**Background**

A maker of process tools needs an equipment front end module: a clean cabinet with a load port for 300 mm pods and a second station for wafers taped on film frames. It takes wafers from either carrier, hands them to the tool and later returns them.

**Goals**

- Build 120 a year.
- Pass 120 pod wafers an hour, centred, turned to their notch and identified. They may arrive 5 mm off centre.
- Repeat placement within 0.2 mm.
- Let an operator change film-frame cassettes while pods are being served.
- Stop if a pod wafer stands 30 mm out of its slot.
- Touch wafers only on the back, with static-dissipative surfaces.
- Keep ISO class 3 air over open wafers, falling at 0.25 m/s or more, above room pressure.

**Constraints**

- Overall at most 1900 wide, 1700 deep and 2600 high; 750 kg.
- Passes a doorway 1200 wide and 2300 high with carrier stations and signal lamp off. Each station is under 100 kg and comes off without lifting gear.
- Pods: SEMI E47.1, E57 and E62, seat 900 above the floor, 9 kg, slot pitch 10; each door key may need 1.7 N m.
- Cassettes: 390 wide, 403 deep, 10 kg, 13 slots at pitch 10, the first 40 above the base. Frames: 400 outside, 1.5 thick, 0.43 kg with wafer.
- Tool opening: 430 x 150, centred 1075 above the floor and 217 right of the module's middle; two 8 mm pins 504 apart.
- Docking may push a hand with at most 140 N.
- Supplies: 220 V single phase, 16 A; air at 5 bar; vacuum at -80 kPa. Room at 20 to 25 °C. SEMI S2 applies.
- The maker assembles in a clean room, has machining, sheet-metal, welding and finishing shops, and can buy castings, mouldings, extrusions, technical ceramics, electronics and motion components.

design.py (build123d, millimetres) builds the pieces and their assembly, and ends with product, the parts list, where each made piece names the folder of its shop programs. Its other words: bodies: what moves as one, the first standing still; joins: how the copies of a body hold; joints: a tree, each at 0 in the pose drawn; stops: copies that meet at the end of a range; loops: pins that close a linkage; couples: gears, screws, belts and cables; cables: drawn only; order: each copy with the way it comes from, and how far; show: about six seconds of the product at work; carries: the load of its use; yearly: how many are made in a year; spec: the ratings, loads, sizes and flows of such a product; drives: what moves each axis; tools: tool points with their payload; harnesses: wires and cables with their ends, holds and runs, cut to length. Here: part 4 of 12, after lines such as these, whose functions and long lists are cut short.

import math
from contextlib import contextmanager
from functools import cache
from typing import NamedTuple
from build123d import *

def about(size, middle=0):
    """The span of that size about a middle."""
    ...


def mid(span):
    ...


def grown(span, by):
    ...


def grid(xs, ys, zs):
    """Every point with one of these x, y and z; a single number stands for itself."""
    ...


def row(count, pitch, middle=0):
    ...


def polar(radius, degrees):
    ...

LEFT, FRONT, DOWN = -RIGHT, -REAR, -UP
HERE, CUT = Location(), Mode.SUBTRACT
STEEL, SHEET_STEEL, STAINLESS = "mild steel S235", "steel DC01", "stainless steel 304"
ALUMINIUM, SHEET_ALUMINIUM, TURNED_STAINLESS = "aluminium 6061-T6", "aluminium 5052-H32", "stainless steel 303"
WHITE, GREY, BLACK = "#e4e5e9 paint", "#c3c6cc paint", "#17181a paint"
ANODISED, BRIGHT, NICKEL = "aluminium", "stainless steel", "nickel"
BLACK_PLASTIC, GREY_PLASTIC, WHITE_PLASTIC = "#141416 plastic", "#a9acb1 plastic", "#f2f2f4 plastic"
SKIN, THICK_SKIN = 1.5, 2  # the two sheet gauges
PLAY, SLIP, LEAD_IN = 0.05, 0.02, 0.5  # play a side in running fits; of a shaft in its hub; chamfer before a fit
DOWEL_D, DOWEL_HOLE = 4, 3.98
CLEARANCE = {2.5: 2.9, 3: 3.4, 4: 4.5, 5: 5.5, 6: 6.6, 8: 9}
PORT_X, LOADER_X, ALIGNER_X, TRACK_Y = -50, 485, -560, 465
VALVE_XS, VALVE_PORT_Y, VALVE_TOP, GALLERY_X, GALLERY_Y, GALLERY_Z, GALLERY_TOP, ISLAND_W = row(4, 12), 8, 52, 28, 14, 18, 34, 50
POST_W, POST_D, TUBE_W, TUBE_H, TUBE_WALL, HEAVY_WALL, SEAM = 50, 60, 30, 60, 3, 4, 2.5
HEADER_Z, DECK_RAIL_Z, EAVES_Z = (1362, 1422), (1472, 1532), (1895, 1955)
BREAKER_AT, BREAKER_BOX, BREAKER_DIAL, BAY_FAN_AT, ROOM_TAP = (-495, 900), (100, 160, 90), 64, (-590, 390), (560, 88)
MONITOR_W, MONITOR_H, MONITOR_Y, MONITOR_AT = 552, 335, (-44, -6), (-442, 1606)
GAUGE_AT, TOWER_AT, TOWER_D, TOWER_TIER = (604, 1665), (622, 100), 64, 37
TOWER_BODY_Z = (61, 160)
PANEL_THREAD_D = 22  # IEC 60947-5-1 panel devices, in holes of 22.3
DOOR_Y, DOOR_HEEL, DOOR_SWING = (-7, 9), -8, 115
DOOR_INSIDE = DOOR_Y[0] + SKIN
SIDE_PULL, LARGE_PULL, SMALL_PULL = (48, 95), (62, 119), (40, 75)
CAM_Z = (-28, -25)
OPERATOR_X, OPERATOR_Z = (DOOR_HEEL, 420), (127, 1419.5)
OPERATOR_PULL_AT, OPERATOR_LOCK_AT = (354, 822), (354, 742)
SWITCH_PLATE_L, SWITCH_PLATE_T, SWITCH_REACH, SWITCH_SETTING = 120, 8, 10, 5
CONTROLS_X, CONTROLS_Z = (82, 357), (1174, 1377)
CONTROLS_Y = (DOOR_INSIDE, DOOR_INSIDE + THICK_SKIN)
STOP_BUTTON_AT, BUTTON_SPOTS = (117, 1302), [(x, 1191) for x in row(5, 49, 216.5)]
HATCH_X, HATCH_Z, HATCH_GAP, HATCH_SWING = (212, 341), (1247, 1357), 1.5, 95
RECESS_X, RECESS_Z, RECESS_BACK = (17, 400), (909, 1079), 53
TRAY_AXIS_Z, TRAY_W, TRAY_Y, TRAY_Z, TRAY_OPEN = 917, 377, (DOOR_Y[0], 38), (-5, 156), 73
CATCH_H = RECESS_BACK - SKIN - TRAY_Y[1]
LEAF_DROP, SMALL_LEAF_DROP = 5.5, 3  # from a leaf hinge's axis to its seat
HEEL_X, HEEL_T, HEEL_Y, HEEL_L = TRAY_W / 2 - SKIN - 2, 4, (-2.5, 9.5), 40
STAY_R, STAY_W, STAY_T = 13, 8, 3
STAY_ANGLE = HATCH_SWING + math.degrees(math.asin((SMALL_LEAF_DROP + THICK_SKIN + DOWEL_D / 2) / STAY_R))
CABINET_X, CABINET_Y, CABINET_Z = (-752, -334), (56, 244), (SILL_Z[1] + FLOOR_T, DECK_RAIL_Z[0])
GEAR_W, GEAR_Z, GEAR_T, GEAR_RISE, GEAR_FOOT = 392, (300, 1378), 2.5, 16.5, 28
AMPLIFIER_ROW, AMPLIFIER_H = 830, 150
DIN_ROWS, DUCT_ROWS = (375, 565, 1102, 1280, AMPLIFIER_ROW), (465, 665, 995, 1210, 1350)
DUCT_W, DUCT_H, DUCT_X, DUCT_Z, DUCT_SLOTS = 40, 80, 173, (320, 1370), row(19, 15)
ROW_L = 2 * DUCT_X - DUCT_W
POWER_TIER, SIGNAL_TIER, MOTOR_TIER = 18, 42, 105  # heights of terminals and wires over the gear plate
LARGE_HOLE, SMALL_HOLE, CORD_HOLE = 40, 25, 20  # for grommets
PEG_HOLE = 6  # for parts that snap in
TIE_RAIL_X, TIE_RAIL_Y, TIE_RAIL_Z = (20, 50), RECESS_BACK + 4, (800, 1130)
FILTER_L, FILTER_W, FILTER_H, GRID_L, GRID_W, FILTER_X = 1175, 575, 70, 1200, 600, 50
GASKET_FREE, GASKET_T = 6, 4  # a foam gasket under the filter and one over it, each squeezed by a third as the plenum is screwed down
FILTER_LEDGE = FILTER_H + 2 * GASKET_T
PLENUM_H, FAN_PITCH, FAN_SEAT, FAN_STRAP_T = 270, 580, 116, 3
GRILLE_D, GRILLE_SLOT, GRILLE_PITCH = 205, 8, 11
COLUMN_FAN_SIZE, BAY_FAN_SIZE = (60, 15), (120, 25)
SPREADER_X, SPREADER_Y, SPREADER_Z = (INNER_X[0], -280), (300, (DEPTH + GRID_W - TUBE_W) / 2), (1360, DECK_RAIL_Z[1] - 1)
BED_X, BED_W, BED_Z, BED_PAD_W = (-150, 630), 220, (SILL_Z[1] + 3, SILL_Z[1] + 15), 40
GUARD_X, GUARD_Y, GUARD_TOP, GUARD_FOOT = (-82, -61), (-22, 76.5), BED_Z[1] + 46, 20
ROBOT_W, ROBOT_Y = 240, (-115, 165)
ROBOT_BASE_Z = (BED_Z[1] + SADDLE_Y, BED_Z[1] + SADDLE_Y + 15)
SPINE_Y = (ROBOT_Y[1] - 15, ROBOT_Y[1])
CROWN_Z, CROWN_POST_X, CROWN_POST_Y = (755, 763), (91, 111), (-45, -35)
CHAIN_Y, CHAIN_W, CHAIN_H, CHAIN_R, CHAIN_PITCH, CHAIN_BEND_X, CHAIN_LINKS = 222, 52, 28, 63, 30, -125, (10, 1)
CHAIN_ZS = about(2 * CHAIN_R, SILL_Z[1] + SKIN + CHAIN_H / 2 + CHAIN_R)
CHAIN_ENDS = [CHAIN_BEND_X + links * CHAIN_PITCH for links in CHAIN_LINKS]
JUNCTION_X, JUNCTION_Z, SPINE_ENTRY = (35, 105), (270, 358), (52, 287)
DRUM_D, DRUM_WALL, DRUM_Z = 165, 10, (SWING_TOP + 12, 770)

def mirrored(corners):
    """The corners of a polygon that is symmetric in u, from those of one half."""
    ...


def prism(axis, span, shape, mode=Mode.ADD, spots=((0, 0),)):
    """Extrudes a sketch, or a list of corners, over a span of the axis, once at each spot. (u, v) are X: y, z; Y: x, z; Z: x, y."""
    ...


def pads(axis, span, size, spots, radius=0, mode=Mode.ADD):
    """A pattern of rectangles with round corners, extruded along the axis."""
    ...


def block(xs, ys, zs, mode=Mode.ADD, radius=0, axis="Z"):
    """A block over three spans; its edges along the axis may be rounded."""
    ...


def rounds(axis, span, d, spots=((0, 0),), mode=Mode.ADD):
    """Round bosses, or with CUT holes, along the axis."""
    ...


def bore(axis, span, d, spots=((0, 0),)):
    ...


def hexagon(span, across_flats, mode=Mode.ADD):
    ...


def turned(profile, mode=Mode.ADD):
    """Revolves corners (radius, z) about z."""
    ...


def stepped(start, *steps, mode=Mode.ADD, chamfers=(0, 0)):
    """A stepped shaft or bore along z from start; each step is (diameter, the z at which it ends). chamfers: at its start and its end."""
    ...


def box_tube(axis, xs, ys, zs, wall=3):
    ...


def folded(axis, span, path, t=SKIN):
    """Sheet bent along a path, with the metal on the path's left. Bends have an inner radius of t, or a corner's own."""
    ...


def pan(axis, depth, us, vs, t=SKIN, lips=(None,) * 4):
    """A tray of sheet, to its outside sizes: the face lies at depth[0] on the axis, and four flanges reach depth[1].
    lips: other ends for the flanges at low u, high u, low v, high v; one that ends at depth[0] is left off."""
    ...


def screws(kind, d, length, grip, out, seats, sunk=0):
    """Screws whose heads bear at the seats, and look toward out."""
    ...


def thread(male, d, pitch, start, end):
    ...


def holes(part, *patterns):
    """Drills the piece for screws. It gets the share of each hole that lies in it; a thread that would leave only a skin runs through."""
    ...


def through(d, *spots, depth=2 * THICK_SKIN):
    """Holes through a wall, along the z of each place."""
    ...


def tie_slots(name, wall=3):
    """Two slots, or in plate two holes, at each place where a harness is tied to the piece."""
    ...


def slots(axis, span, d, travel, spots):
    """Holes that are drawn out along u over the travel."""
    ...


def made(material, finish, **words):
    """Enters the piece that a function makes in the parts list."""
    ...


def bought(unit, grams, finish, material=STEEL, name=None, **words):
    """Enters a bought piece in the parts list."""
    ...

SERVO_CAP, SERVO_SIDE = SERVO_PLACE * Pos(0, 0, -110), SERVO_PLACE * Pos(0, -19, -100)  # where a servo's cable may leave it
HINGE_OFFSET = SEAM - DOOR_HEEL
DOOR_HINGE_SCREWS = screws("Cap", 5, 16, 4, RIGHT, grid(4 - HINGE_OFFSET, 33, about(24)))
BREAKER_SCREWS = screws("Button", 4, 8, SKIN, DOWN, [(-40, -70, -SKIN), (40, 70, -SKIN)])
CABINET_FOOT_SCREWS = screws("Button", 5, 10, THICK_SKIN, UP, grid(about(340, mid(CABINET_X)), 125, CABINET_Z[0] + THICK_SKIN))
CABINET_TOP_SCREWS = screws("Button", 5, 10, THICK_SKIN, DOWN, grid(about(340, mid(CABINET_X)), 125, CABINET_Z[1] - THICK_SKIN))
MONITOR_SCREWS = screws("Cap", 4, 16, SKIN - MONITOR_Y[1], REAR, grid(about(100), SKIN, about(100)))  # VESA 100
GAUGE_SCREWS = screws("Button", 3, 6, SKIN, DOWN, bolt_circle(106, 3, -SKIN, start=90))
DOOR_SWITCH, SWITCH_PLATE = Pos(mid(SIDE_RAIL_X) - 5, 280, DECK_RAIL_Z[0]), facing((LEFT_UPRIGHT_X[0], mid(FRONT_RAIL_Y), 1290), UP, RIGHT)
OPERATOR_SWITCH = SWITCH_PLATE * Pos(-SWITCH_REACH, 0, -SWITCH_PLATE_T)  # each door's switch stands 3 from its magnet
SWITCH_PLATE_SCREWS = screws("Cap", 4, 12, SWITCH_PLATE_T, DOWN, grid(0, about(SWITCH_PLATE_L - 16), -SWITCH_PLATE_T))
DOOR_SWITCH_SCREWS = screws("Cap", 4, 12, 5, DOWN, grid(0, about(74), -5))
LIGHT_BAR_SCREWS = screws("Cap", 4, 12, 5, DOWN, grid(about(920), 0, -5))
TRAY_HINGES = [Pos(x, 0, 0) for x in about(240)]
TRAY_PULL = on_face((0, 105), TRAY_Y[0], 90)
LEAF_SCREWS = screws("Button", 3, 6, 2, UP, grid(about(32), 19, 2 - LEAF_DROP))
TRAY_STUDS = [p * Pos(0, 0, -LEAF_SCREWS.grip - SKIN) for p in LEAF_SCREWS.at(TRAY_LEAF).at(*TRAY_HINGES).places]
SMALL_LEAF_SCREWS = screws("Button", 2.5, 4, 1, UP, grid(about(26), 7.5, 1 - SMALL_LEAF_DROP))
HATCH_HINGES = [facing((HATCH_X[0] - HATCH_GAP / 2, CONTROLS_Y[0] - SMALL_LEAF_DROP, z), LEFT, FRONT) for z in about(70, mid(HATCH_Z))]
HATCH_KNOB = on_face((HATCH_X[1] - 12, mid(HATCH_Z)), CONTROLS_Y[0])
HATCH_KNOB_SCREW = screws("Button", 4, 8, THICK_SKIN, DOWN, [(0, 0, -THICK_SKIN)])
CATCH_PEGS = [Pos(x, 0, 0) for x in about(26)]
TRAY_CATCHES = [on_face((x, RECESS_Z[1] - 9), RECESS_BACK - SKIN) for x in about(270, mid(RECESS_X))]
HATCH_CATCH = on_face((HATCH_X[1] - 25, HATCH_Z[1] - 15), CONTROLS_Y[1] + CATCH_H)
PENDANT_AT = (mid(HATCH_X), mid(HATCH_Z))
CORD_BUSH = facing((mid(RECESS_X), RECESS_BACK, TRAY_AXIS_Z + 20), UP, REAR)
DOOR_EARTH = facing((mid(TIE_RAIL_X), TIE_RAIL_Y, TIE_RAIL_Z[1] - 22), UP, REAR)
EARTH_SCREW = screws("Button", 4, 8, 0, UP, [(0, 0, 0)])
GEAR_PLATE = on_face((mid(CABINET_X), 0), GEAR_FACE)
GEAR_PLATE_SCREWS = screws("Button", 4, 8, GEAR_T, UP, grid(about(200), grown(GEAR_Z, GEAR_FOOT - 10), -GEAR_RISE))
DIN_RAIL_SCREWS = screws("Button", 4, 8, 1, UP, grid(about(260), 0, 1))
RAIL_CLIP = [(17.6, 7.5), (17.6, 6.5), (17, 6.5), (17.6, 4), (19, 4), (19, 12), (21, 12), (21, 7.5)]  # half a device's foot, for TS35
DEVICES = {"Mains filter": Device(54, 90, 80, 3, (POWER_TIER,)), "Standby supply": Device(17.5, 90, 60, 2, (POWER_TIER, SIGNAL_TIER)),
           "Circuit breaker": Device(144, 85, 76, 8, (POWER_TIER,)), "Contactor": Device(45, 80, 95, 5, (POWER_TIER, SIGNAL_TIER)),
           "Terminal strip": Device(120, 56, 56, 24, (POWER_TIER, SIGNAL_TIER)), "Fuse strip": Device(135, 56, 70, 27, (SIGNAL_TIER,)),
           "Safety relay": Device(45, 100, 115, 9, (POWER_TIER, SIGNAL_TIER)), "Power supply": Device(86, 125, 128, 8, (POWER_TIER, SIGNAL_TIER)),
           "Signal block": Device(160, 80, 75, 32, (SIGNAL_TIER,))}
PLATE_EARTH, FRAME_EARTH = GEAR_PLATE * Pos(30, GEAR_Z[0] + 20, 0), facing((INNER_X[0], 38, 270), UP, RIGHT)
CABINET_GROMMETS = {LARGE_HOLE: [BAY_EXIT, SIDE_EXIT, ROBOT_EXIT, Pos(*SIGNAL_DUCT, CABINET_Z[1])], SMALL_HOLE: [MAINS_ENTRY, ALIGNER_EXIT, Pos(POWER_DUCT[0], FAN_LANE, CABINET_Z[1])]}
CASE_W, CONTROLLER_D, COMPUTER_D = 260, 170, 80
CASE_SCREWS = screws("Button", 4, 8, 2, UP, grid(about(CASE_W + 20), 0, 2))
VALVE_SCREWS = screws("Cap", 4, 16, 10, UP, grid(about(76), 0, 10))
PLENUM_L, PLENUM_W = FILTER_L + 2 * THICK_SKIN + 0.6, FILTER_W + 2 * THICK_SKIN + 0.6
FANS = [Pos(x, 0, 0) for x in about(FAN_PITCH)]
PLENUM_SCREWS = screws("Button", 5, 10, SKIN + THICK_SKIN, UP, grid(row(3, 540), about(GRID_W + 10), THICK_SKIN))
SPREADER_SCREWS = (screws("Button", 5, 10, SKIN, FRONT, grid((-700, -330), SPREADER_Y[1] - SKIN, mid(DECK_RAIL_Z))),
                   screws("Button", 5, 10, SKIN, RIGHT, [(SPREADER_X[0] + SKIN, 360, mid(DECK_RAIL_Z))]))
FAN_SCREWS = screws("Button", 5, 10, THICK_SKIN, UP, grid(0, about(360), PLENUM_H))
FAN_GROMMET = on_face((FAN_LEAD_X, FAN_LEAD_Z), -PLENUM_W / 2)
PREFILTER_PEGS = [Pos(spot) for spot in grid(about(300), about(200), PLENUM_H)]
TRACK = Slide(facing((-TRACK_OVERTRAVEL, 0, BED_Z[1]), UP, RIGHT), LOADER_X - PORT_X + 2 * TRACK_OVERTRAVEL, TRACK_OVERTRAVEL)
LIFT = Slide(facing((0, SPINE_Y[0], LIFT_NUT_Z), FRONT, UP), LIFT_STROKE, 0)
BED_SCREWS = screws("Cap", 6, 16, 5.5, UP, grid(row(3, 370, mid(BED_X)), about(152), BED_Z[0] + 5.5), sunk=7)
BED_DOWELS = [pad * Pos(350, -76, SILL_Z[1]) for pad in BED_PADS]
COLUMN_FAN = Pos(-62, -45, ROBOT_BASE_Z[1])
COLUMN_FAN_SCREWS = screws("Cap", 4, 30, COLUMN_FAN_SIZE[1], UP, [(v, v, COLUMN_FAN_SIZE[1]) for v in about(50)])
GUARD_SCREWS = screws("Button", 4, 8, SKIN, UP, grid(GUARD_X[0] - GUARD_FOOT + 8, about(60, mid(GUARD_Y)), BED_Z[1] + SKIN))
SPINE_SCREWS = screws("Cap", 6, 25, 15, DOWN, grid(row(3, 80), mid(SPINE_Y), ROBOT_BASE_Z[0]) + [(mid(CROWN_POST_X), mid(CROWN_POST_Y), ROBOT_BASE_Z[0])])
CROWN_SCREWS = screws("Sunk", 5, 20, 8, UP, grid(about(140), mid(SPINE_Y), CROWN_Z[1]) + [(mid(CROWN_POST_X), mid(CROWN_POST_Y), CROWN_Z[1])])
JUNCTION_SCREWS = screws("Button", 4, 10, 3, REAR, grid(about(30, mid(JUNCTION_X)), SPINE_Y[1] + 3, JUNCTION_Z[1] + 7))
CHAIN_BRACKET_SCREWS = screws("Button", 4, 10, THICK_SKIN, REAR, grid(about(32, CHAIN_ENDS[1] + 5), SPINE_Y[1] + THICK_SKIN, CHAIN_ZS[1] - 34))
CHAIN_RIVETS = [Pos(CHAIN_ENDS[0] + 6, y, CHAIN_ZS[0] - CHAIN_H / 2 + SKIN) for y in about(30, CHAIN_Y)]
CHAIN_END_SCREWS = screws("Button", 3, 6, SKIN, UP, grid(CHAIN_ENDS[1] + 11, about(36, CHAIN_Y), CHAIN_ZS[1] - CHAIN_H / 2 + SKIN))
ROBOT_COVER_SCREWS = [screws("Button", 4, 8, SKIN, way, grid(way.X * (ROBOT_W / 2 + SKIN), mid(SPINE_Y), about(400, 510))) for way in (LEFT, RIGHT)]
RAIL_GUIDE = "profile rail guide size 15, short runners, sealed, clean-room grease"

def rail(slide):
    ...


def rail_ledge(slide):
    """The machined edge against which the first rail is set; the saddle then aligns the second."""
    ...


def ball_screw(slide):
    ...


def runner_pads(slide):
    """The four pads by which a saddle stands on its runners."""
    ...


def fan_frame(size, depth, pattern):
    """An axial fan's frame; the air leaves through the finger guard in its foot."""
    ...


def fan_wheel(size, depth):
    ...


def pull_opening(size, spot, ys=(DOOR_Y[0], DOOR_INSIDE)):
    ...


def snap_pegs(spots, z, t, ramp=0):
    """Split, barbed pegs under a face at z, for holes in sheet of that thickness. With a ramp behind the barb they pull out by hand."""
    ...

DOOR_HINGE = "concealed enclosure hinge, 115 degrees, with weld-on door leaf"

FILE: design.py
@bought(DOOR_HINGE, 75, "zinc steel")
def make_hinge_arm():
    x = -HINGE_OFFSET
    with BuildPart() as part:
        prism("Z", about(16), [(0, -2), (21, -2, 6), (21, 19, 6), (x, 19), (x, 15), (17, 15, 2), (17, 2, 2), (0, 2)])
        block((x, x + 4), (15, 41), about(40))
        stepped(-20, (5, -8), (9, 8), (5, 20))
        holes(part, DOOR_HINGE_SCREWS)
    return part.part


@bought(DOOR_HINGE, 34, WHITE)
def make_hinge_lug():
    with BuildPart() as part:
        block((-4, 16), (DOOR_INSIDE, 4), about(40))
        prism("Z", about(16 + 2 * PLAY), [(-4, -6), (7, -6), (7, -3), (16, -3), (16, 4), (-4, 4)], CUT)
        bore("Z", about(40), 5 + 2 * PLAY)
    return part.part


PANEL_THREAD = [thread(True, PANEL_THREAD_D, 1, (0, 0, 0), (0, 0, -14))]
KEY_LOCK, KNOB_LOCK = "quarter-turn cam lock with key", "quarter-turn cam lock with knob"


@bought("panel nut M22x1", 9, "zinc steel", threads=[thread(False, PANEL_THREAD_D, 1, (0, 0, 0), (0, 0, -5))])
def make_panel_locknut():
    with BuildPart() as part:
        hexagon((-5, 0), 27)
        bore("Z", (-5, 0), PANEL_THREAD_D)
    return part.part


@bought(KEY_LOCK, 40, BLACK, "zinc", threads=PANEL_THREAD)
@bought(KNOB_LOCK, 40, "chrome", "zinc", name="Knob lock body", threads=PANEL_THREAD)
def make_key_lock_body():
    with BuildPart() as part:
        stepped(-20, (19, -14), (PANEL_THREAD_D, 0), (26, 3))
        bore("Z", (-20, 3), 14 + 2 * PLAY)
    return part.part


CAM_SCREW = screws("Button", 5, 10, 0.5, DOWN, [(0, 0, CAM_Z[0])])


def lock_plug():
    stepped(CAM_Z[1], (17, -20 - PLAY), (14, 3 + PLAY), (17, 4))
    block(about(7), about(7), (CAM_Z[0] + 0.5, CAM_Z[1]))


@bought(KEY_LOCK, 30, BLACK, "zinc", threads=CAM_SCREW.threads())
def make_key_lock_plug():
    with BuildPart() as part:
        lock_plug()
        block(about(2), about(8), (-4, 4), CUT)
        holes(part, CAM_SCREW)
    return part.part


@bought(KNOB_LOCK, 70, WHITE, "zinc", threads=CAM_SCREW.threads())
def make_knob_lock_plug():
    with BuildPart() as part:
        lock_plug()
        turned([(0, 4), (16, 4), (16, 12, 4), (0, 12)])
        holes(part, CAM_SCREW)
    return part.part


@made(STAINLESS, BRIGHT)
def make_lock_cam():
    with BuildPart() as part:
        block((-10, 53), about(20), CAM_Z, radius=8)
        block(about(7.1), about(7.1), CAM_Z, CUT)
    return part.part


DOOR_INTERLOCK = "coded magnetic safety switch 24 V, two channels"


@bought(DOOR_INTERLOCK, 60, "#c8281e plastic", "PBT-GF30")
def make_door_switch():
    with BuildPart() as part:
        block(about(25), about(88), (-5, 0), radius=3)
        block(about(25), about(60), (-22, 0), radius=3)
        holes(part, DOOR_SWITCH_SCREWS)
    return part.part


@bought("coded magnet for a safety switch", 30, "#c8281e plastic", "PBT-GF30")
def make_switch_magnet():
    with BuildPart() as part:
        block(about(60), (0, 13), about(20), radius=3, axis="Y")
    return part.part


@made(ALUMINIUM, ANODISED)
def make_switch_plate():
    """Its slots set the operator door's switch to the magnet."""
    zs = (-SWITCH_PLATE_T, 0)
    with BuildPart() as part:
        block(about(30, -SWITCH_REACH / 2), about(SWITCH_PLATE_L), zs)
        slots("Z", zs, CLEARANCE[4], about(SWITCH_SETTING), [tuple(p.position) for p in SWITCH_PLATE_SCREWS.places])
        holes(part, DOOR_SWITCH_SCREWS.at(OPERATOR_SWITCH).seen_from(SWITCH_PLATE))
    return part.part


# ---- Operator's station ----

@made(SHEET_STEEL, WHITE)
def make_operator_door():
    face = (DOOR_Y[0], DOOR_INSIDE)
    with BuildPart() as part:
        pan("Y", DOOR_Y, OPERATOR_X, OPERATOR_Z)
        block(CONTROLS_X, face, CONTROLS_Z, CUT, radius=10, axis="Y")
        block(RECESS_X, face, RECESS_Z, CUT)
        pull_opening(LARGE_PULL, OPERATOR_PULL_AT)
        bore("Y", face, PANEL_THREAD_D + 0.3, [OPERATOR_LOCK_AT])
    return part.part


@made(SHEET_STEEL, WHITE)
def make_control_plate():
    with BuildPart() as part:
        block(grown(CONTROLS_X, 14), CONTROLS_Y, grown(CONTROLS_Z, 14), radius=5, axis="Y")
        block(grown(HATCH_X, HATCH_GAP), CONTROLS_Y, grown(HATCH_Z, HATCH_GAP), CUT, radius=6 + HATCH_GAP, axis="Y")
        bore("Y", CONTROLS_Y, PANEL_THREAD_D + 0.3, [STOP_BUTTON_AT, *BUTTON_SPOTS])
        holes(part, SMALL_LEAF_SCREWS.at(*HATCH_HINGES))
    return part.part


@made(SHEET_STEEL, WHITE)
def make_hatch():
    with BuildPart() as part:
        block(HATCH_X, CONTROLS_Y, HATCH_Z, radius=6, axis="Y")
        holes(part, SMALL_LEAF_SCREWS.at(*[p * Rot(0, 0, 180) for p in HATCH_HINGES]), HATCH_KNOB_SCREW.at(HATCH_KNOB))
    return part.part

@made(SHEET_STEEL, WHITE)
def make_hatch_stay():
    """An arc about the hinge. Its pin meets the back of the control plate, so the open hatch never covers the stop button."""
    tip, arc = polar(STAY_R, STAY_ANGLE), CenterArc((0, 0), STAY_R, 0, STAY_ANGLE)
    with BuildSketch() as sketch:
        SlotArc(arc, STAY_W)
    with BuildPart() as part:
        prism("Z", (0, STAY_T), sketch.sketch)
        block((0, 2 * STAY_R), (-STAY_W, SMALL_LEAF_DROP + THICK_SKIN), (0, STAY_T), CUT)
        bore("Z", (0, STAY_T), DOWEL_HOLE, [tip])
    return part.part


@bought("knob 16, M4", 6, WHITE, ALUMINIUM, threads=HATCH_KNOB_SCREW.threads())
def make_hatch_knob():
    with BuildPart() as part:
        turned([(0, 0), (5, 0), (5, 8), (8, 10), (8, 18, 3), (0, 18)])
        holes(part, HATCH_KNOB_SCREW)
    return part.part


@made(SHEET_STEEL, WHITE)
def make_socket_box():
    back = CONTROLS_Y[1] + CATCH_H + SKIN
    with BuildPart() as part:
        pan("Y", (back, CONTROLS_Y[1]), grown(HATCH_X, 16), grown(HATCH_Z, 8))
        bore("Y", (back - SKIN, back), PANEL_THREAD_D + 0.3, [PENDANT_AT])
        through(PEG_HOLE, *[HATCH_CATCH * peg for peg in CATCH_PEGS])
    return part.part


TRAY_BAR_Z = (-LEAF_DROP - 6, -LEAF_DROP)


@made(SHEET_STEEL, GREY)
def make_keyboard_recess():
    with BuildPart() as part:
        pan("Y", (RECESS_BACK, DOOR_INSIDE), grown(RECESS_X, SKIN), grown((TRAY_AXIS_Z + TRAY_BAR_Z[0], RECESS_Z[1]), SKIN))
        pads("Z", about(2 * SKIN, TRAY_AXIS_Z + TRAY_BAR_Z[0]), (10, 2 * HEEL_L + 4), [(x, 0) for x in about(2 * HEEL_X + 2, mid(RECESS_X))], mode=CUT)  # the tray's heels
        through(CORD_HOLE, CORD_BUSH)  # the keyboard's cable
        through(PEG_HOLE, *[catch * peg for catch in TRAY_CATCHES for peg in CATCH_PEGS])
    return part.part


@made(STEEL, WHITE)
def make_tie_rail():
    """Bridges the recess inside the door, and carries the door's harness and earth screw."""
    (low, high), foot = TIE_RAIL_Z, DOOR_INSIDE + 3
    with BuildPart() as part:
        folded("X", TIE_RAIL_X, [(foot, low - 22), (foot, low), (TIE_RAIL_Y, low), (TIE_RAIL_Y, high), (foot, high), (foot, high + 22)], 3)
        tie_slots("Tie rail")
        holes(part, EARTH_SCREW.at(DOOR_EARTH))
    return part.part


@made(STEEL, GREY)
def make_tray_bar():
    with BuildPart() as part:
        block(about(310), (10, 30), TRAY_BAR_Z)
        holes(part, LEAF_SCREWS.at(*TRAY_HINGES))
    return part.part


@made(SHEET_STEEL, WHITE)
def make_keyboard_tray():
    with BuildPart() as part:
        pan("Y", TRAY_Y, about(TRAY_W), TRAY_Z, lips=(None, None, TRAY_Y[0], None))
        pull_opening(LARGE_PULL[::-1], (0, TRAY_PULL.position.Z))
        through(3, *TRAY_STUDS)
    return part.part


@made(STEEL, WHITE)
def make_tray_heel():
    """Hangs inside the door, and swings up under its stop as the tray lies flat: 100 N on the tray's edge put 250 N on each hinge."""
    front, rear = HEEL_Y
    with BuildPart() as part:
        prism("X", about(HEEL_T), [(front, -HEEL_L, 2), (rear, -HEEL_L), (rear, -10, 4), (24, 0, 2), (24, 28, 2), (front, 60, 2)])
    return part.part


@made(STEEL, GREY)
def make_tray_stop():
    back = RECESS_BACK - SKIN
    with BuildPart() as part:
        prism("X", about(6), [(28, HEEL_Y[1]), (back, HEEL_Y[1]), (back, 60), (back - 6, 60, 2), (28, 18, 2)])
    return part.part


@bought("compact USB keyboard with touch pad, 5 V", 480, "#d5d7db plastic", "ABS")
def make_keyboard():
    with BuildPart() as part:
        block(about(360), (10, 22), (30, 150), radius=5, axis="Y")
        pads("Y", (DOOR_INSIDE, 10), (20, 110), [(x, 90) for x in about(330)])
        pads("Y", (22, 26), (15, 15), [p[:2] for p in grid(row(14, 19, -40), row(5, 19, 90), 0)])
        pads("Y", (21, 22), (66, 80), [(136, 90)], 4, CUT)
    return part.part


def hinge_leaf(length, width, t, drop, pattern, with_pin):
    """One leaf of a butt hinge about x: the middle knuckle with the pin, or the two outer ones."""
    r = drop - 0.5
    with BuildPart() as part:
        block(about(length), (0, width), (-drop, t - drop))
        rounds("X", about(length), 2 * r)
        if with_pin:
            pads("Z", about(2 * drop), (length / 4, 2 * drop + 1), [(x, 0) for x in about(0.75 * length)], mode=CUT)
            rounds("X", about(length), r)
        else:
            block(about(length / 2 + 2 * PLAY), about(2 * drop + 1), about(2 * drop), CUT)
            bore("X", about(length), r + PLAY)
        holes(part, pattern)
    return part.part


TORQUE_HINGE, SMALL_HINGE = "torque hinge 50 x 50, 1.5 N m", "butt hinge 36 x 22"


@bought(TORQUE_HINGE, 32, BRIGHT, STAINLESS)
def make_fixed_leaf():
    return hinge_leaf(50, 25, 2, LEAF_DROP, LEAF_SCREWS, True)


@bought(TORQUE_HINGE, 27, BRIGHT, STAINLESS)
def make_moving_leaf():
    return hinge_leaf(50, 25, 2, LEAF_DROP, LEAF_SCREWS, False)


@bought(SMALL_HINGE, 5, BRIGHT, STAINLESS)
def make_small_fixed_leaf():
    return hinge_leaf(36, 11, 1, SMALL_LEAF_DROP, SMALL_LEAF_SCREWS, True)


@bought(SMALL_HINGE, 4, BRIGHT, STAINLESS)
def make_small_moving_leaf():
    return hinge_leaf(36, 11, 1, SMALL_LEAF_DROP, SMALL_LEAF_SCREWS, False)


@bought("snap-in magnetic catch 40 N", 14, BLACK_PLASTIC, "PA6")
def make_magnet_catch():
    with BuildPart() as part:
        block(about(40), about(12), (0, CATCH_H), radius=2)
        snap_pegs(CATCH_PEGS, 0, SKIN)
    return part.part


def panel_barrel(length):
    """The threaded barrel of a panel device, and its contact block."""
    stepped(-length, (19, -14), (PANEL_THREAD_D, 0))


@bought("emergency stop button 22 mm, mushroom 40, three NC contacts", 45, "#d3121c plastic", "PA6", threads=PANEL_THREAD)
def make_stop_button():
    with BuildPart() as part:
        panel_barrel(42)
        turned([(0, 0), (15, 0), (15, 8), (11, 8), (11, 16), (20, 16), (20, 25, 5), (0, 28)])
    return part.part


@bought("guard ring for an emergency stop button, SEMI S2", 14, WHITE_PLASTIC, "PA6")
def make_stop_guard():
    with BuildPart() as part:
        turned([(11.2, 0), (29, 0), (29, 25), (26.5, 25), (26.5, 2), (11.2, 2)])
    return part.part


@bought("lit push button 22 mm, green, 24 V", 20, "#4aa51e plastic", "PA6", threads=PANEL_THREAD)
@bought("lit push button 22 mm, red, 24 V", 20, "#b02a14 plastic", "PA6", name="Off button", threads=PANEL_THREAD)
@bought("lit push button 22 mm, white, 24 V", 20, WHITE_PLASTIC, "PA6", name="Reset button", threads=PANEL_THREAD)
@bought("latching push button 22 mm, steel, 24 V", 45, BRIGHT, STAINLESS, name="Light button", threads=PANEL_THREAD)
def make_on_button():
    with BuildPart() as part:
        panel_barrel(36)
        turned([(0, 0), (13, 0), (12, 3), (9.5, 3), (9.5, 2), (9, 2), (9, 4, 1), (0, 4)])
    return part.part


@bought("key switch 22 mm, two positions, 24 V", 50, BRIGHT, STAINLESS, threads=PANEL_THREAD)
def make_mode_switch():
    with BuildPart() as part:
        panel_barrel(36)
        turned([(0, 0), (13, 0), (12, 4), (0, 4)])
        prism("X", about(2.5), mirrored([(4, 4), (4, 8), (10, 11), (10, 24, 5)]))
    return part.part


@bought("panel socket M22, 12 poles, for the teach pendant", 35, BRIGHT, "zinc", threads=PANEL_THREAD)
@bought("panel socket M22, RJ45, to the host", 35, BRIGHT, "zinc", name="Host socket", threads=PANEL_THREAD)
def make_pendant_socket():
    with BuildPart() as part:
        panel_barrel(26)
        rounds("Z", (0, 6), 28)
        bore("Z", (-6, 6), 16)
    return part.part


def bulkhead(way_d):
    with BuildPart() as part:
        panel_barrel(20)
        hexagon((0, 6), 27)
        rounds("Z", (6, 20), 22)
        bore("Z", (-20, 20), way_d)
    return part.part


@bought("cable gland M22 for the mains cable", 50, BRIGHT, "brass C360", threads=PANEL_THREAD)
def make_mains_gland():
    return bulkhead(8.5)  # drawn tight on its cable


@bought("bulkhead push-in union for tube of 8", 70, BRIGHT, "brass C360", threads=PANEL_THREAD)
def make_bulkhead_union():
    return bulkhead(8)


@bought("touch monitor 24 inch, 24 V 30 W, VESA 100", 4800, "#0d0e10 plastic", "ABS", threads=MONITOR_SCREWS.threads())
def make_monitor():
    front = MONITOR_Y[0]
    with BuildPart() as part:
        block(about(MONITOR_W), MONITOR_Y, about(MONITOR_H), radius=3, axis="Y")
        block(about(MONITOR_W - 22), (front, front + 1.5), about(MONITOR_H - 22), CUT)
        block(about(MONITOR_W - 36), (front, front + 3), about(MONITOR_H - 38), CUT)
        holes(part, MONITOR_SCREWS)
    return part.part


@made(ALUMINIUM, BLACK)
def make_monitor_plate():
    with BuildPart() as part:
        block(about(300), (MONITOR_Y[1], 0), about(220), radius=10, axis="Y")
        bore("Y", (MONITOR_Y[1], 0), 50)
        holes(part, MONITOR_SCREWS)
    return part.part


@bought("differential pressure transmitter 0-25 Pa, 24 V, with blank front", 260, WHITE_PLASTIC, "ABS", threads=GAUGE_SCREWS.threads())
def make_pressure_gauge():
    with BuildPart() as part:
        turned([(0, 12), (61, 12, 2), (61, 0), (45, 0), (45, -35), (0, -35)])
        rounds("Z", (-47, -35), 6, [(x, 0) for x in about(40)])  # hose nipples
        holes(part, GAUGE_SCREWS)
    return part.part


TOWER = "signal tower 24 V 5 W, three tiers, with buzzer"


@bought(TOWER, 260, WHITE_PLASTIC, "ABS", threads=PANEL_THREAD)
def make_tower_body():
    top = TOWER_BODY_Z[1] + 3 * TOWER_TIER
    with BuildPart() as part:
        stepped(-14, (PANEL_THREAD_D, 0), (40, 5), (22, TOWER_BODY_Z[0]), (TOWER_D - 4, TOWER_BODY_Z[1]), (20, top), (TOWER_D - 1, top + 12))
        fillet(part.edges().sort_by(Axis.Z)[-1], 6)
    return part.part


@bought(TOWER, 60, "#c4141e plastic", "PC")
@bought(TOWER, 60, "#ecdf1e plastic", "PC", name="Yellow tier")
@bought(TOWER, 60, "#58b024 plastic", "PC", name="Green tier")
def make_red_tier():
    with BuildPart() as part:
        rounds("Z", (0, TOWER_TIER), TOWER_D)
        bore("Z", (0, TOWER_TIER), 20)
    return part.part


# ---- Electrical and air equipment ----

@made(SHEET_STEEL, WHITE)
def make_electrical_cabinet():
    (front, back), (bottom, top) = CABINET_Y, CABINET_Z
    with BuildPart() as part:
        pan("Y", (back, front), CABINET_X, CABINET_Z, THICK_SKIN, lips=(None, None, None, front + 10))
        folded("X", grown(CABINET_X, -2 * THICK_SKIN), [(front + 20, top), (front, top), (front, HEADER_Z[1] - 10)], THICK_SKIN)
        block(about(200, -470), (70, 110), (bottom, bottom + THICK_SKIN), CUT, radius=5)
        for d, spots in CABINET_GROMMETS.items():
            through(d, *spots)
        tie_slots("Electrical cabinet")
        holes(part, CABINET_FOOT_SCREWS, CABINET_TOP_SCREWS, GEAR_PLATE_SCREWS.at(GEAR_PLATE))
    return part.part


@made("galvanised steel DX51D", "zinc steel")
def make_gear_plate():
    """It stands off the cabinet's back on two folded feet, so that its screws run through."""
    (low, high), (toe, tip) = GEAR_Z, grown(GEAR_Z, GEAR_FOOT)
    with BuildPart() as part:
        folded("X", about(GEAR_W), [(tip, -GEAR_RISE), (high, -GEAR_RISE), (high, 0), (low, 0), (low, -GEAR_RISE), (toe, -GEAR_RISE)], GEAR_T)
        holes(part, GEAR_PLATE_SCREWS, DIN_RAIL_SCREWS.at(*[Pos(0, y, 0) for y in DIN_ROWS]),
              EARTH_SCREW.at(PLATE_EARTH).seen_from(GEAR_PLATE))
    return part.part


@bought("DIN rail EN 60715 TS35x7.5, 304 long", 110, "zinc steel")
def make_din_rail():
    with BuildPart() as part:
        prism("X", about(ROW_L - 2), mirrored([(13.5, 0), (13.5, 6.5), (17.5, 6.5), (17.5, 7.5), (12.5, 7.5), (12.5, 1)]))
        holes(part, DIN_RAIL_SCREWS)
    return part.part


@bought("slotted wiring duct 40 x 80 with hinged cover, self-adhesive, 306 long", 110, GREY_PLASTIC, "PVC")
def make_wiring_duct():
    with BuildPart() as part:
        box_tube("X", about(ROW_L), about(DUCT_W), (0, DUCT_H), SKIN)
        pads("Y", about(DUCT_W), (10, DUCT_H - 14), [(x, DUCT_H / 2) for x in DUCT_SLOTS], mode=CUT)
    return part.part


SIDE_DUCT = "wiring duct 40 x 80 with hinged cover, self-adhesive, 1050 long"


@bought(SIDE_DUCT, 400, GREY_PLASTIC, "PVC")
def make_signal_duct(side=1):
    """Its wall is cut out where the slotted ducts meet it."""
    with BuildPart() as part:
        box_tube("Y", about(DUCT_W), DUCT_Z, (0, DUCT_H), SKIN)
        pads("X", (0, side * DUCT_W), (DUCT_W - 2 * SKIN, DUCT_H - 6), [(y, DUCT_H / 2) for y in DUCT_ROWS], mode=CUT)
    return part.part


@bought(SIDE_DUCT + ", cut for the right side", 400, GREY_PLASTIC, "PVC")
def make_mains_duct():
    return make_signal_duct(-1)


def rail_device(name, knobs=0):
    """A device that snaps on a TS35 rail: wires enter its top and bottom, under the screws in its shoulders."""
    width, height, depth, _, tiers = device = DEVICES[name]
    shoulder = SIGNAL_TIER + 9
    with BuildPart() as part:
        prism("X", about(width), mirrored([*RAIL_CLIP, (height / 2, 7.5), (height / 2, shoulder), (height / 2 - 16, shoulder), (height / 2 - 16, depth)]))
        bore("Z", (shoulder - 4, shoulder), 3.5, [p[:2] for p in grid(device.pole_xs(), about(height - 16), 0)])
        for y in about(height):
            bore("Y", about(10, y), 3.5, [p[:2] for p in grid(device.pole_xs(), tiers, 0)])
        if knobs:  # toggles, or fuse carriers
            pads("Z", (depth, depth + 7), (width / knobs - 6, 9), [(x, 0) for x in row(knobs, width / knobs)], 2)
    return part.part


MAIN_BREAKER = "enclosed main switch and breaker, two poles and earth terminal, 230 V 16 A, with rotary handle for a padlock"


@bought(MAIN_BREAKER, 650, GREY_PLASTIC, "PC V0", threads=BREAKER_SCREWS.threads())
def make_main_breaker():
    """Behind the rear panel, beside the inlets and clear of the process tool; it is worked from outside."""
    width, height, depth = BREAKER_BOX
    with BuildPart() as part:
        block(about(width), about(height), (0, depth), radius=6)
        bore("Z", (0, 20), 12 + 2 * PLAY)
        holes(part, BREAKER_SCREWS)
    return part.part


@bought(MAIN_BREAKER, 40, "#d3121c plastic", "PA6")
def make_breaker_handle():
    with BuildPart() as part:
        stepped(-6, (BREAKER_DIAL, -PLAY), (12, 20 - PLAY))
        block(about(12), about(BREAKER_DIAL - 4), (-24, -6), radius=4)
        bore("X", about(12), 8, [(18, -14)])
    return part.part


@bought("power supply 230 V to 24 V 15 W, fused, for the emergency-off circuit", 80, GREY_PLASTIC, "PA6")
def make_standby_supply():
    return rail_device("Standby supply")


@bought("mains filter 230 V 20 A", 480, "zinc steel", "PA6")
def make_mains_filter():
    return rail_device("Mains filter")


@bought("terminal strip, 24 ways of 2.5 mm2 on two tiers, with plug-in bridges", 240, GREY_PLASTIC, "PA6")
def make_terminal_strip():
    return rail_device("Terminal strip")


@bought("fuse terminal block 24 V, nine ways with their returns, fuses 2 to 6.3 A", 260, "#3a3c40 plastic", "PA6")
def make_fuse_strip():
    return rail_device("Fuse strip", 9)


@bought("row of four circuit breakers, two poles each, 230 V C6", 880, WHITE_PLASTIC, "PA6")
def make_circuit_breaker():
    return rail_device("Circuit breaker", 8)


@bought("contactor 230 V 18 A, three poles and mirror contact, coil 24 V", 370, GREY_PLASTIC, "PA6")
def make_contactor():
    return rail_device("Contactor")


@bought("configurable safety relay 24 V: 16 safe inputs, 4 safe outputs, one pair of force-guided contacts 6 A", 280, "#e8c414 plastic", "PA6")
def make_safety_relay():
    return rail_device("Safety relay")


@bought("power supply 230 V to 24 V 720 W", 1500, ANODISED, "PA6")
def make_power_supply():
    return rail_device("Power supply")


@bought("remote I/O block 24 V: EtherCAT, RS-485, 16 inputs, 16 outputs, 4 analogue ways", 620, GREY_PLASTIC, "PA6")
def make_signal_block():
    return rail_device("Signal block")


@bought("servo amplifier 230 V 200 W with safe torque off, for a TS35 rail", 850, "#3a3c40 plastic", "PC-ABS")
def make_servo_amplifier():
    with BuildPart() as part:
        prism("X", about(40), mirrored([*RAIL_CLIP, (AMPLIFIER_H / 2, 7.5), (AMPLIFIER_H / 2, 125)]))
        pads("Z", (123, 125), (26, 14), [(0, 55)], 2, CUT)  # display
        pads("Z", (121, 125), (26, 3), [(0, y) for y in row(10, 8, -20)], mode=CUT)
    return part.part


def equipment_case(depth, height):
    with BuildPart() as part:
        block(about(CASE_W + 36), about(depth), (0, 2))
        block(about(CASE_W), about(depth), (2, height), radius=3)
        pads("Z", (height - 4, height), (5, depth - 20), [(x, 0) for x in row(16, 14)], mode=CUT)
        holes(part, CASE_SCREWS)
    return part.part


@bought("robot motion controller 24 V 60 W", 5200, "#3a3c40 paint", ALUMINIUM)
def make_robot_controller():
    return equipment_case(CONTROLLER_D, 150)


@bought("fanless industrial computer 24 V 90 W", 3800, BLACK, ALUMINIUM)
def make_computer():
    return equipment_case(COMPUTER_D, 210)


@bought("valve island, four 5/2 valves 24 V 0.4 W, with pressure switches and push-in fittings", 260, GREY_PLASTIC, ALUMINIUM)
def make_valve_island():
    galleries = [p[:2] for p in grid(about(2 * GALLERY_X), about(2 * GALLERY_Y), 0)]
    with BuildPart() as part:
        block(about(88), about(ISLAND_W), (0, 10))
        block(about(66), about(ISLAND_W), (10, 26))
        pads("Z", (26, VALVE_TOP), (10, 60), [(x, 0) for x in VALVE_XS])
        rounds("Z", (26, GALLERY_TOP), 9, galleries)
        bore("Z", (GALLERY_Z, GALLERY_TOP), 4, galleries)
        bore("X", about(2 * GALLERY_X + 6), 6, [(y, GALLERY_Z) for y in about(2 * GALLERY_Y)])
        bore("Z", (VALVE_TOP - 8, VALVE_TOP), 4, [p[:2] for p in grid(VALVE_XS, about(2 * VALVE_PORT_Y), 0)])
        holes(part, VALVE_SCREWS)
    return part.part


REGULATOR_PORTS = [(x, 0, 100) for x in about(58)]


@bought("filter regulator with gauge and dump valve 24 V 1 W, 5 bar, on a foot", 420, GREY_PLASTIC, ALUMINIUM)
def make_air_regulator():
    (inlet, _, z), (outlet, _, _) = REGULATOR_PORTS
    with BuildPart() as part:
        block(about(88), about(36), (0, 10))
        stepped(10, (34, z - 20), (30, z + 55))
        block(about(42), about(42), about(40, z), radius=4)
        rounds("Y", (-36, -21), 38, [(0, z)])
        rounds("X", (inlet, outlet), 14, [(0, z)])
        bore("X", (inlet, outlet), 5, [(0, z)])
        holes(part, VALVE_SCREWS)
    return part.part


def ceiling_bar(width, height):
    block(about(940), about(20), (-5, 0))
    block(about(900), about(width), (-height, 0), radius=4, axis="X")


@bought("ioniser bar 900 long, 24 V 10 W", 900, WHITE_PLASTIC, "ABS")
def make_ioniser():
    with BuildPart() as part:
        ceiling_bar(28, 48)
        rounds("Z", (-56, -48), 12, [(x, 0) for x in row(11, 80)])
        holes(part, LIGHT_BAR_SCREWS)
    return part.part


@bought("LED light bar 900 long, 24 V 12 W", 420, WHITE_PLASTIC, "PC")
def make_light_bar():
    with BuildPart() as part:
        ceiling_bar(24, 20)
        holes(part, LIGHT_BAR_SCREWS)
    return part.part


# ---- Fan filter unit ----

def fan_grille():
    """Slots that keep a finger from the impeller, to ISO 13857, on both sides of a bar."""
    with BuildSketch() as sketch:
        for y in row(GRILLE_D // GRILLE_PITCH - 1, GRILLE_PITCH):
            with Locations((0, y)):
                Rectangle(2 * round(math.sqrt(GRILLE_D ** 2 / 4 - (abs(y) + GRILLE_SLOT / 2) ** 2)), GRILLE_SLOT)
        Rectangle(5, GRILLE_D, mode=CUT)
    return sketch.sketch


@made(SHEET_ALUMINIUM, ANODISED)
def make_plenum():
    y, t, top = PLENUM_W / 2, THICK_SKIN, (PLENUM_H - THICK_SKIN, PLENUM_H)
    with BuildPart() as part:
        pan("Z", (PLENUM_H, 0), about(PLENUM_L), about(PLENUM_W), t, lips=(None, None, 20, 20))
        folded("X", about(PLENUM_L - 4 * t), [(y + 25, t), (y, t), (y, 30)], t)
        folded("X", about(PLENUM_L - 4 * t), [(-y, 30), (-y, t), (-y - 25, t)], t)
        prism("Z", top, fan_grille(), CUT, [(x, 0) for x in about(FAN_PITCH)])
        through(SMALL_HOLE, *[fan * FAN_GROMMET for fan in FANS])
        through(PEG_HOLE, *[fan * peg for fan in FANS for peg in PREFILTER_PEGS])
        holes(part, PLENUM_SCREWS, FAN_SCREWS.at(*FANS))
    return part.part


@made(SHEET_ALUMINIUM, ANODISED)
def make_filter_clamp():
    """A ledge, welded all round the plenum's inside, that presses on the filter's upper gasket."""
    zs = (FILTER_LEDGE, FILTER_LEDGE + 3)
    with BuildPart() as part:
        block(about(PLENUM_L - 2 * THICK_SKIN), about(PLENUM_W - 2 * THICK_SKIN), zs)
        block(about(FILTER_L - 40), about(FILTER_W - 40), zs, CUT, radius=5)
    return part.part


@bought("ULPA filter U16, PTFE, 1175 x 575 x 70", 7500, WHITE_PLASTIC, ALUMINIUM)
def make_fine_filter():
    with BuildPart() as part:
        block(about(FILTER_L), about(FILTER_W), (0, FILTER_H))
        for zs in ((0, 8), (18, FILTER_H)):
            block(about(FILTER_L - 36), about(FILTER_W - 36), zs, CUT)
    return part.part


@made("foam", "grey rubber")
def make_filter_gasket():
    with BuildPart() as part:
        block(about(FILTER_L), about(FILTER_W), (0, GASKET_FREE))
        block(about(FILTER_L - 36), about(FILTER_W - 36), (0, GASKET_FREE), CUT)
    return part.part


@made(SHEET_ALUMINIUM, ANODISED)
def make_air_spreader():
    """Takes 40 l/s from under the filter's left end, and lets it fall at 0.3 m/s over the whole aligner."""
    with BuildPart() as part:
        pan("Z", SPREADER_Z, SPREADER_X, SPREADER_Y)
        block(about(TUBE_W + 2, FILTER_X - GRID_L / 2), grown(SPREADER_Y, 5), grown(DECK_RAIL_Z, 1), CUT)  # the cross rail
        pads("Z", about(10, SPREADER_Z[0]), (100, 8), grid(row(4, 110, mid(SPREADER_X)), row(16, 20, TRACK_Y + 5), 0), mode=CUT)
        holes(part, *SPREADER_SCREWS)
    return part.part


@bought("prefilter G4 in a clip-on frame, 320 x 320 x 20", 450, "#cfd6de plastic", "PP")
def make_prefilter():
    with BuildPart() as part:
        block(about(320), about(320), (PLENUM_H, PLENUM_H + 20))
        for z in (PLENUM_H, PLENUM_H + 13):
            block(about(280), about(280), (z, z + 7), CUT)
        snap_pegs(PREFILTER_PEGS, PLENUM_H, THICK_SKIN, 0.5)
    return part.part


FAN = "EC fan module 230 V 170 W: motor, backward-curved impeller 250, bracket and inlet ring; 2500 rpm"


@bought(FAN, 1850, ANODISED, ALUMINIUM, threads=FAN_SCREWS._replace(length=4).threads())
def make_fan_stator():
    z, seat = PLENUM_H - THICK_SKIN, FAN_SEAT - FAN_STRAP_T
    foot = z - FAN_STRAP_T
    with BuildPart() as part:
        block(about(100), about(340), (z - 1, z))
        bore("Z", (z - 1, z), 220)
        turned([(120, z), (80, z, 21), (80, z - 32), (81, z - 32), (81, z - 1, 20), (120, z - 1)])
        folded("X", about(100), [(-195, foot), (-160, foot), (-160, seat), (160, seat), (160, foot), (195, foot)], FAN_STRAP_T)
        stepped(FAN_SEAT, (92, FAN_SEAT + 30), (70, FAN_SEAT + 66))
        tie_slots("Fan stator")
        holes(part, FAN_SCREWS)
    return part.part


@bought(FAN, 800, BLACK_PLASTIC, "PA6-GF30")
def make_fan_rotor():
    hub, shroud = FAN_SEAT + 30 + PLAY, FAN_SEAT + 108
    with BuildPart() as part:
        stepped(hub, (92, hub + 10), (250, hub + 13), (92, hub + 42))
        with BuildSketch(Plane.XY.offset(hub + 13)):
            with BuildLine():
                ThreePointArc((84, 0), (96, 40), (88, 86))
                Line((88, 86), (86, 85))
                ThreePointArc((86, 85), (93.5, 40), (82, 1))
                Line((82, 1), (84, 0))
            blade = make_face(mode=Mode.PRIVATE)
            with PolarLocations(0, 7):
                add(blade)
        extrude(amount=shroud - hub - 13)
        turned([(81.5, shroud), (125, shroud), (125, shroud + 2), (86, shroud + 4), (86, shroud + 18), (84, shroud + 18), (84, shroud + 4)])
        bore("Z", (hub, hub + 36), 70 + 2 * PLAY)
    return part.part


# ---- Robot and track ----

@made(ALUMINIUM, ANODISED)
def make_track_bed():
    with BuildPart() as part:
        block(BED_X, about(BED_W), BED_Z)
        rail_ledge(TRACK)
        through(DOWEL_D + SLIP, *BED_DOWELS, depth=20)
        holes(part, BED_SCREWS, GUARD_SCREWS, *TRACK.base_screws())
    return part.part


@made(STAINLESS, BRIGHT)
def make_belt_guard():
    """Keeps fingers from the track's belt, and its dust from the robot."""
    back, bed = GUARD_X[0] + SKIN, BED_Z[1]
    with BuildPart() as part:
        pan("X", GUARD_X, GUARD_Y, (bed + 5, GUARD_TOP), lips=(None, None, GUARD_X[0], None))
        folded("Y", grown(GUARD_Y, -2 * SKIN), [(GUARD_X[0] - GUARD_FOOT, bed), (back, bed), (back, bed + 10)])
        holes(part, GUARD_SCREWS)
    return part.part


@bought(RAIL_GUIDE, 990, BRIGHT)
def make_track_rail():
    return rail(TRACK)


@bought("ball screw 16x16, 545 stroke", 940, BRIGHT)
def make_track_screw():
    return ball_screw(TRACK)


@made(ALUMINIUM, ANODISED)
def make_robot_base():
    with BuildPart() as part:
        prism("Z", ROBOT_BASE_Z, mirrored([(ROBOT_W / 2, ROBOT_Y[0], 20), (ROBOT_W / 2, ROBOT_Y[1])]))
        tie_slots("Robot base", 15)
        runner_pads(TRACK)
        bore("Z", ROBOT_BASE_Z, COLUMN_FAN_SIZE[0] - 4, [tuple(COLUMN_FAN.position)])
        holes(part, COLUMN_FAN_SCREWS.at(COLUMN_FAN), SPINE_SCREWS, *TRACK.saddle_screws())
    return part.part


COLUMN_FAN_UNIT = "axial fan 60 x 15, brushless motor 24 V 2 W, 10 l/s, with finger guard"


@bought(COLUMN_FAN_UNIT, 35, BLACK_PLASTIC, "PBT-GF30")
def make_column_fan_frame():
    """Blows down through the base twice what the sinking drum displaces, so air always flows inward at the crown."""
    return fan_frame(*COLUMN_FAN_SIZE, COLUMN_FAN_SCREWS)


@bought(COLUMN_FAN_UNIT, 15, BLACK_PLASTIC, "PBT-GF30")
def make_column_fan_wheel():
    return fan_wheel(*COLUMN_FAN_SIZE)


@made(ALUMINIUM, ANODISED)
def make_robot_spine():
    with BuildPart() as part:
        block(about(ROBOT_W), SPINE_Y, (ROBOT_BASE_Z[1], CROWN_Z[0]))
        rail_ledge(LIFT)
        bore("Y", SPINE_Y, 20, [SPINE_ENTRY, tuple((LIFT.place * SERVO_SIDE).position)[::2]])
        holes(part, SPINE_SCREWS, CROWN_SCREWS, JUNCTION_SCREWS, CHAIN_BRACKET_SCREWS, *ROBOT_COVER_SCREWS, *LIFT.base_screws())
    return part.part


@made(ALUMINIUM, ANODISED)
def make_crown_post():
    """Props the crown, and carries the fixed end of the lift's cable loop."""
    with BuildPart() as part:
        block(CROWN_POST_X, CROWN_POST_Y, (ROBOT_BASE_Z[1], CROWN_Z[0]))
        tie_slots("Crown post", 10)
        holes(part, SPINE_SCREWS, CROWN_SCREWS)
    return part.part

@bought("die-cast junction box with four M17 sockets, a gland and two tube unions", 520, GREY, ALUMINIUM)
def make_junction_box():
    with BuildPart() as part:
        block(JUNCTION_X, (SPINE_Y[1], CHAIN_Y + 32), JUNCTION_Z, radius=4, axis="Y")
        block(grown(JUNCTION_X, -12), (SPINE_Y[1], SPINE_Y[1] + 3), (JUNCTION_Z[1], JUNCTION_Z[1] + 14))
        holes(part, JUNCTION_SCREWS)
    return part.part


@made(STAINLESS, BRIGHT)
def make_chain_bracket():
    """Carries the energy chain's moving end."""
    face, top = SPINE_Y[1] + THICK_SKIN, CHAIN_ZS[1] - CHAIN_H / 2 - THICK_SKIN
    with BuildPart() as part:
        folded("X", about(56, CHAIN_ENDS[1] + 5), [(face, top - 28), (face, top), (CHAIN_Y + CHAIN_W / 2, top)], THICK_SKIN)
        tie_slots("Chain bracket")
        holes(part, CHAIN_BRACKET_SCREWS, CHAIN_END_SCREWS)
    return part.part


ENERGY_CHAIN = "clean-room energy chain 40 x 22 inside, radius 63, with end connectors and tie comb"


@bought(ENERGY_CHAIN, 10, BLACK_PLASTIC, "PA6")
def make_chain_end():
    """The moving connector, by which the robot tows the chain."""
    x, floor = CHAIN_ENDS[1], CHAIN_ZS[1] - CHAIN_H / 2
    with BuildPart() as part:
        block((x - 12, x + 16), about(CHAIN_W + 4, CHAIN_Y), (floor, floor + CHAIN_H))
        block((x - 12, x + 16), about(CHAIN_W + 2 * PLAY, CHAIN_Y), (floor + SKIN, floor + CHAIN_H), CUT)
        block((x - 12, x + 6), about(CHAIN_W + 2 * PLAY, CHAIN_Y), (floor, floor + SKIN), CUT)
        holes(part, CHAIN_END_SCREWS)
    return part.part


@bought(ENERGY_CHAIN, 220, BLACK_PLASTIC, "PA6")
def make_energy_chain():
    (low, high), (fixed, moving), centre = CHAIN_ZS, CHAIN_ENDS, (CHAIN_BEND_X, mid(CHAIN_ZS))
    with BuildSketch() as cheek:
        with Locations(centre):
            Circle(CHAIN_R + CHAIN_H / 2)
            Circle(CHAIN_R - CHAIN_H / 2, mode=CUT)
            Rectangle(2 * CHAIN_R, 3 * CHAIN_R, align=(Align.MIN, Align.CENTER), mode=CUT)
        for z, end in zip(CHAIN_ZS, CHAIN_ENDS):
            with Locations((CHAIN_BEND_X, z)):
                Rectangle(end - CHAIN_BEND_X, CHAIN_H, align=(Align.MIN, Align.CENTER))
    links = [*[Pos(x, low) for x in row(CHAIN_LINKS[0], CHAIN_PITCH, mid((CHAIN_BEND_X, fixed)))], Pos(mid((CHAIN_BEND_X, moving)), high),
             *[Pos(centre) * Rot(0, 0, turn) * Pos(0, CHAIN_R) for turn in row(7, 26, 90)]]
    with BuildSketch() as crossbars:
        with Locations(*[link * Pos(0, v) for link in links for v in about(CHAIN_H - 3.5)]):
            Rectangle(10, 2.5)
    floor = low - CHAIN_H / 2
    with BuildPart() as part:
        for y in about(CHAIN_W - 6, CHAIN_Y):
            prism("Y", about(6, y), cheek.sketch)
        prism("Y", about(CHAIN_W, CHAIN_Y), crossbars.sketch)
        bore("Y", about(CHAIN_W, CHAIN_Y), 8, [tuple((link * Pos(CHAIN_PITCH / 3, 0)).position) for link in links])
        block((fixed - 2, fixed + 26), about(CHAIN_W, CHAIN_Y), (floor, floor + SKIN))
        block((fixed + 14, fixed + 26), about(20, CHAIN_Y), (floor, floor + 5))
        through(3, *CHAIN_RIVETS)
    return part.part


@made(ALUMINIUM, ANODISED)
def make_robot_crown():
    with BuildPart() as part:
        prism("Z", CROWN_Z, mirrored([(ROBOT_W / 2, ROBOT_Y[0], 20), (ROBOT_W / 2, ROBOT_Y[1])]))
        bore("Z", CROWN_Z, DRUM_D + 3)
        holes(part, CROWN_SCREWS)
    return part.part


@made(SHEET_ALUMINIUM, WHITE)
def make_robot_cover():
    x, (front, rear) = ROBOT_W / 2, ROBOT_Y
    with BuildPart() as part:
        folded("Z", (ROBOT_BASE_Z[0] + 2, CROWN_Z[1]), [(x, rear), (x, front, 20), (-x, front, 20), (-x, rear)])
        holes(part, *ROBOT_COVER_SCREWS)
    return part.part


@bought(RAIL_GUIDE, 700, BRIGHT)
def make_lift_rail():
    return rail(LIFT)


@bought("ball screw 16x5, 340 stroke", 630, BRIGHT)
def make_lift_screw():
    return ball_screw(LIFT)
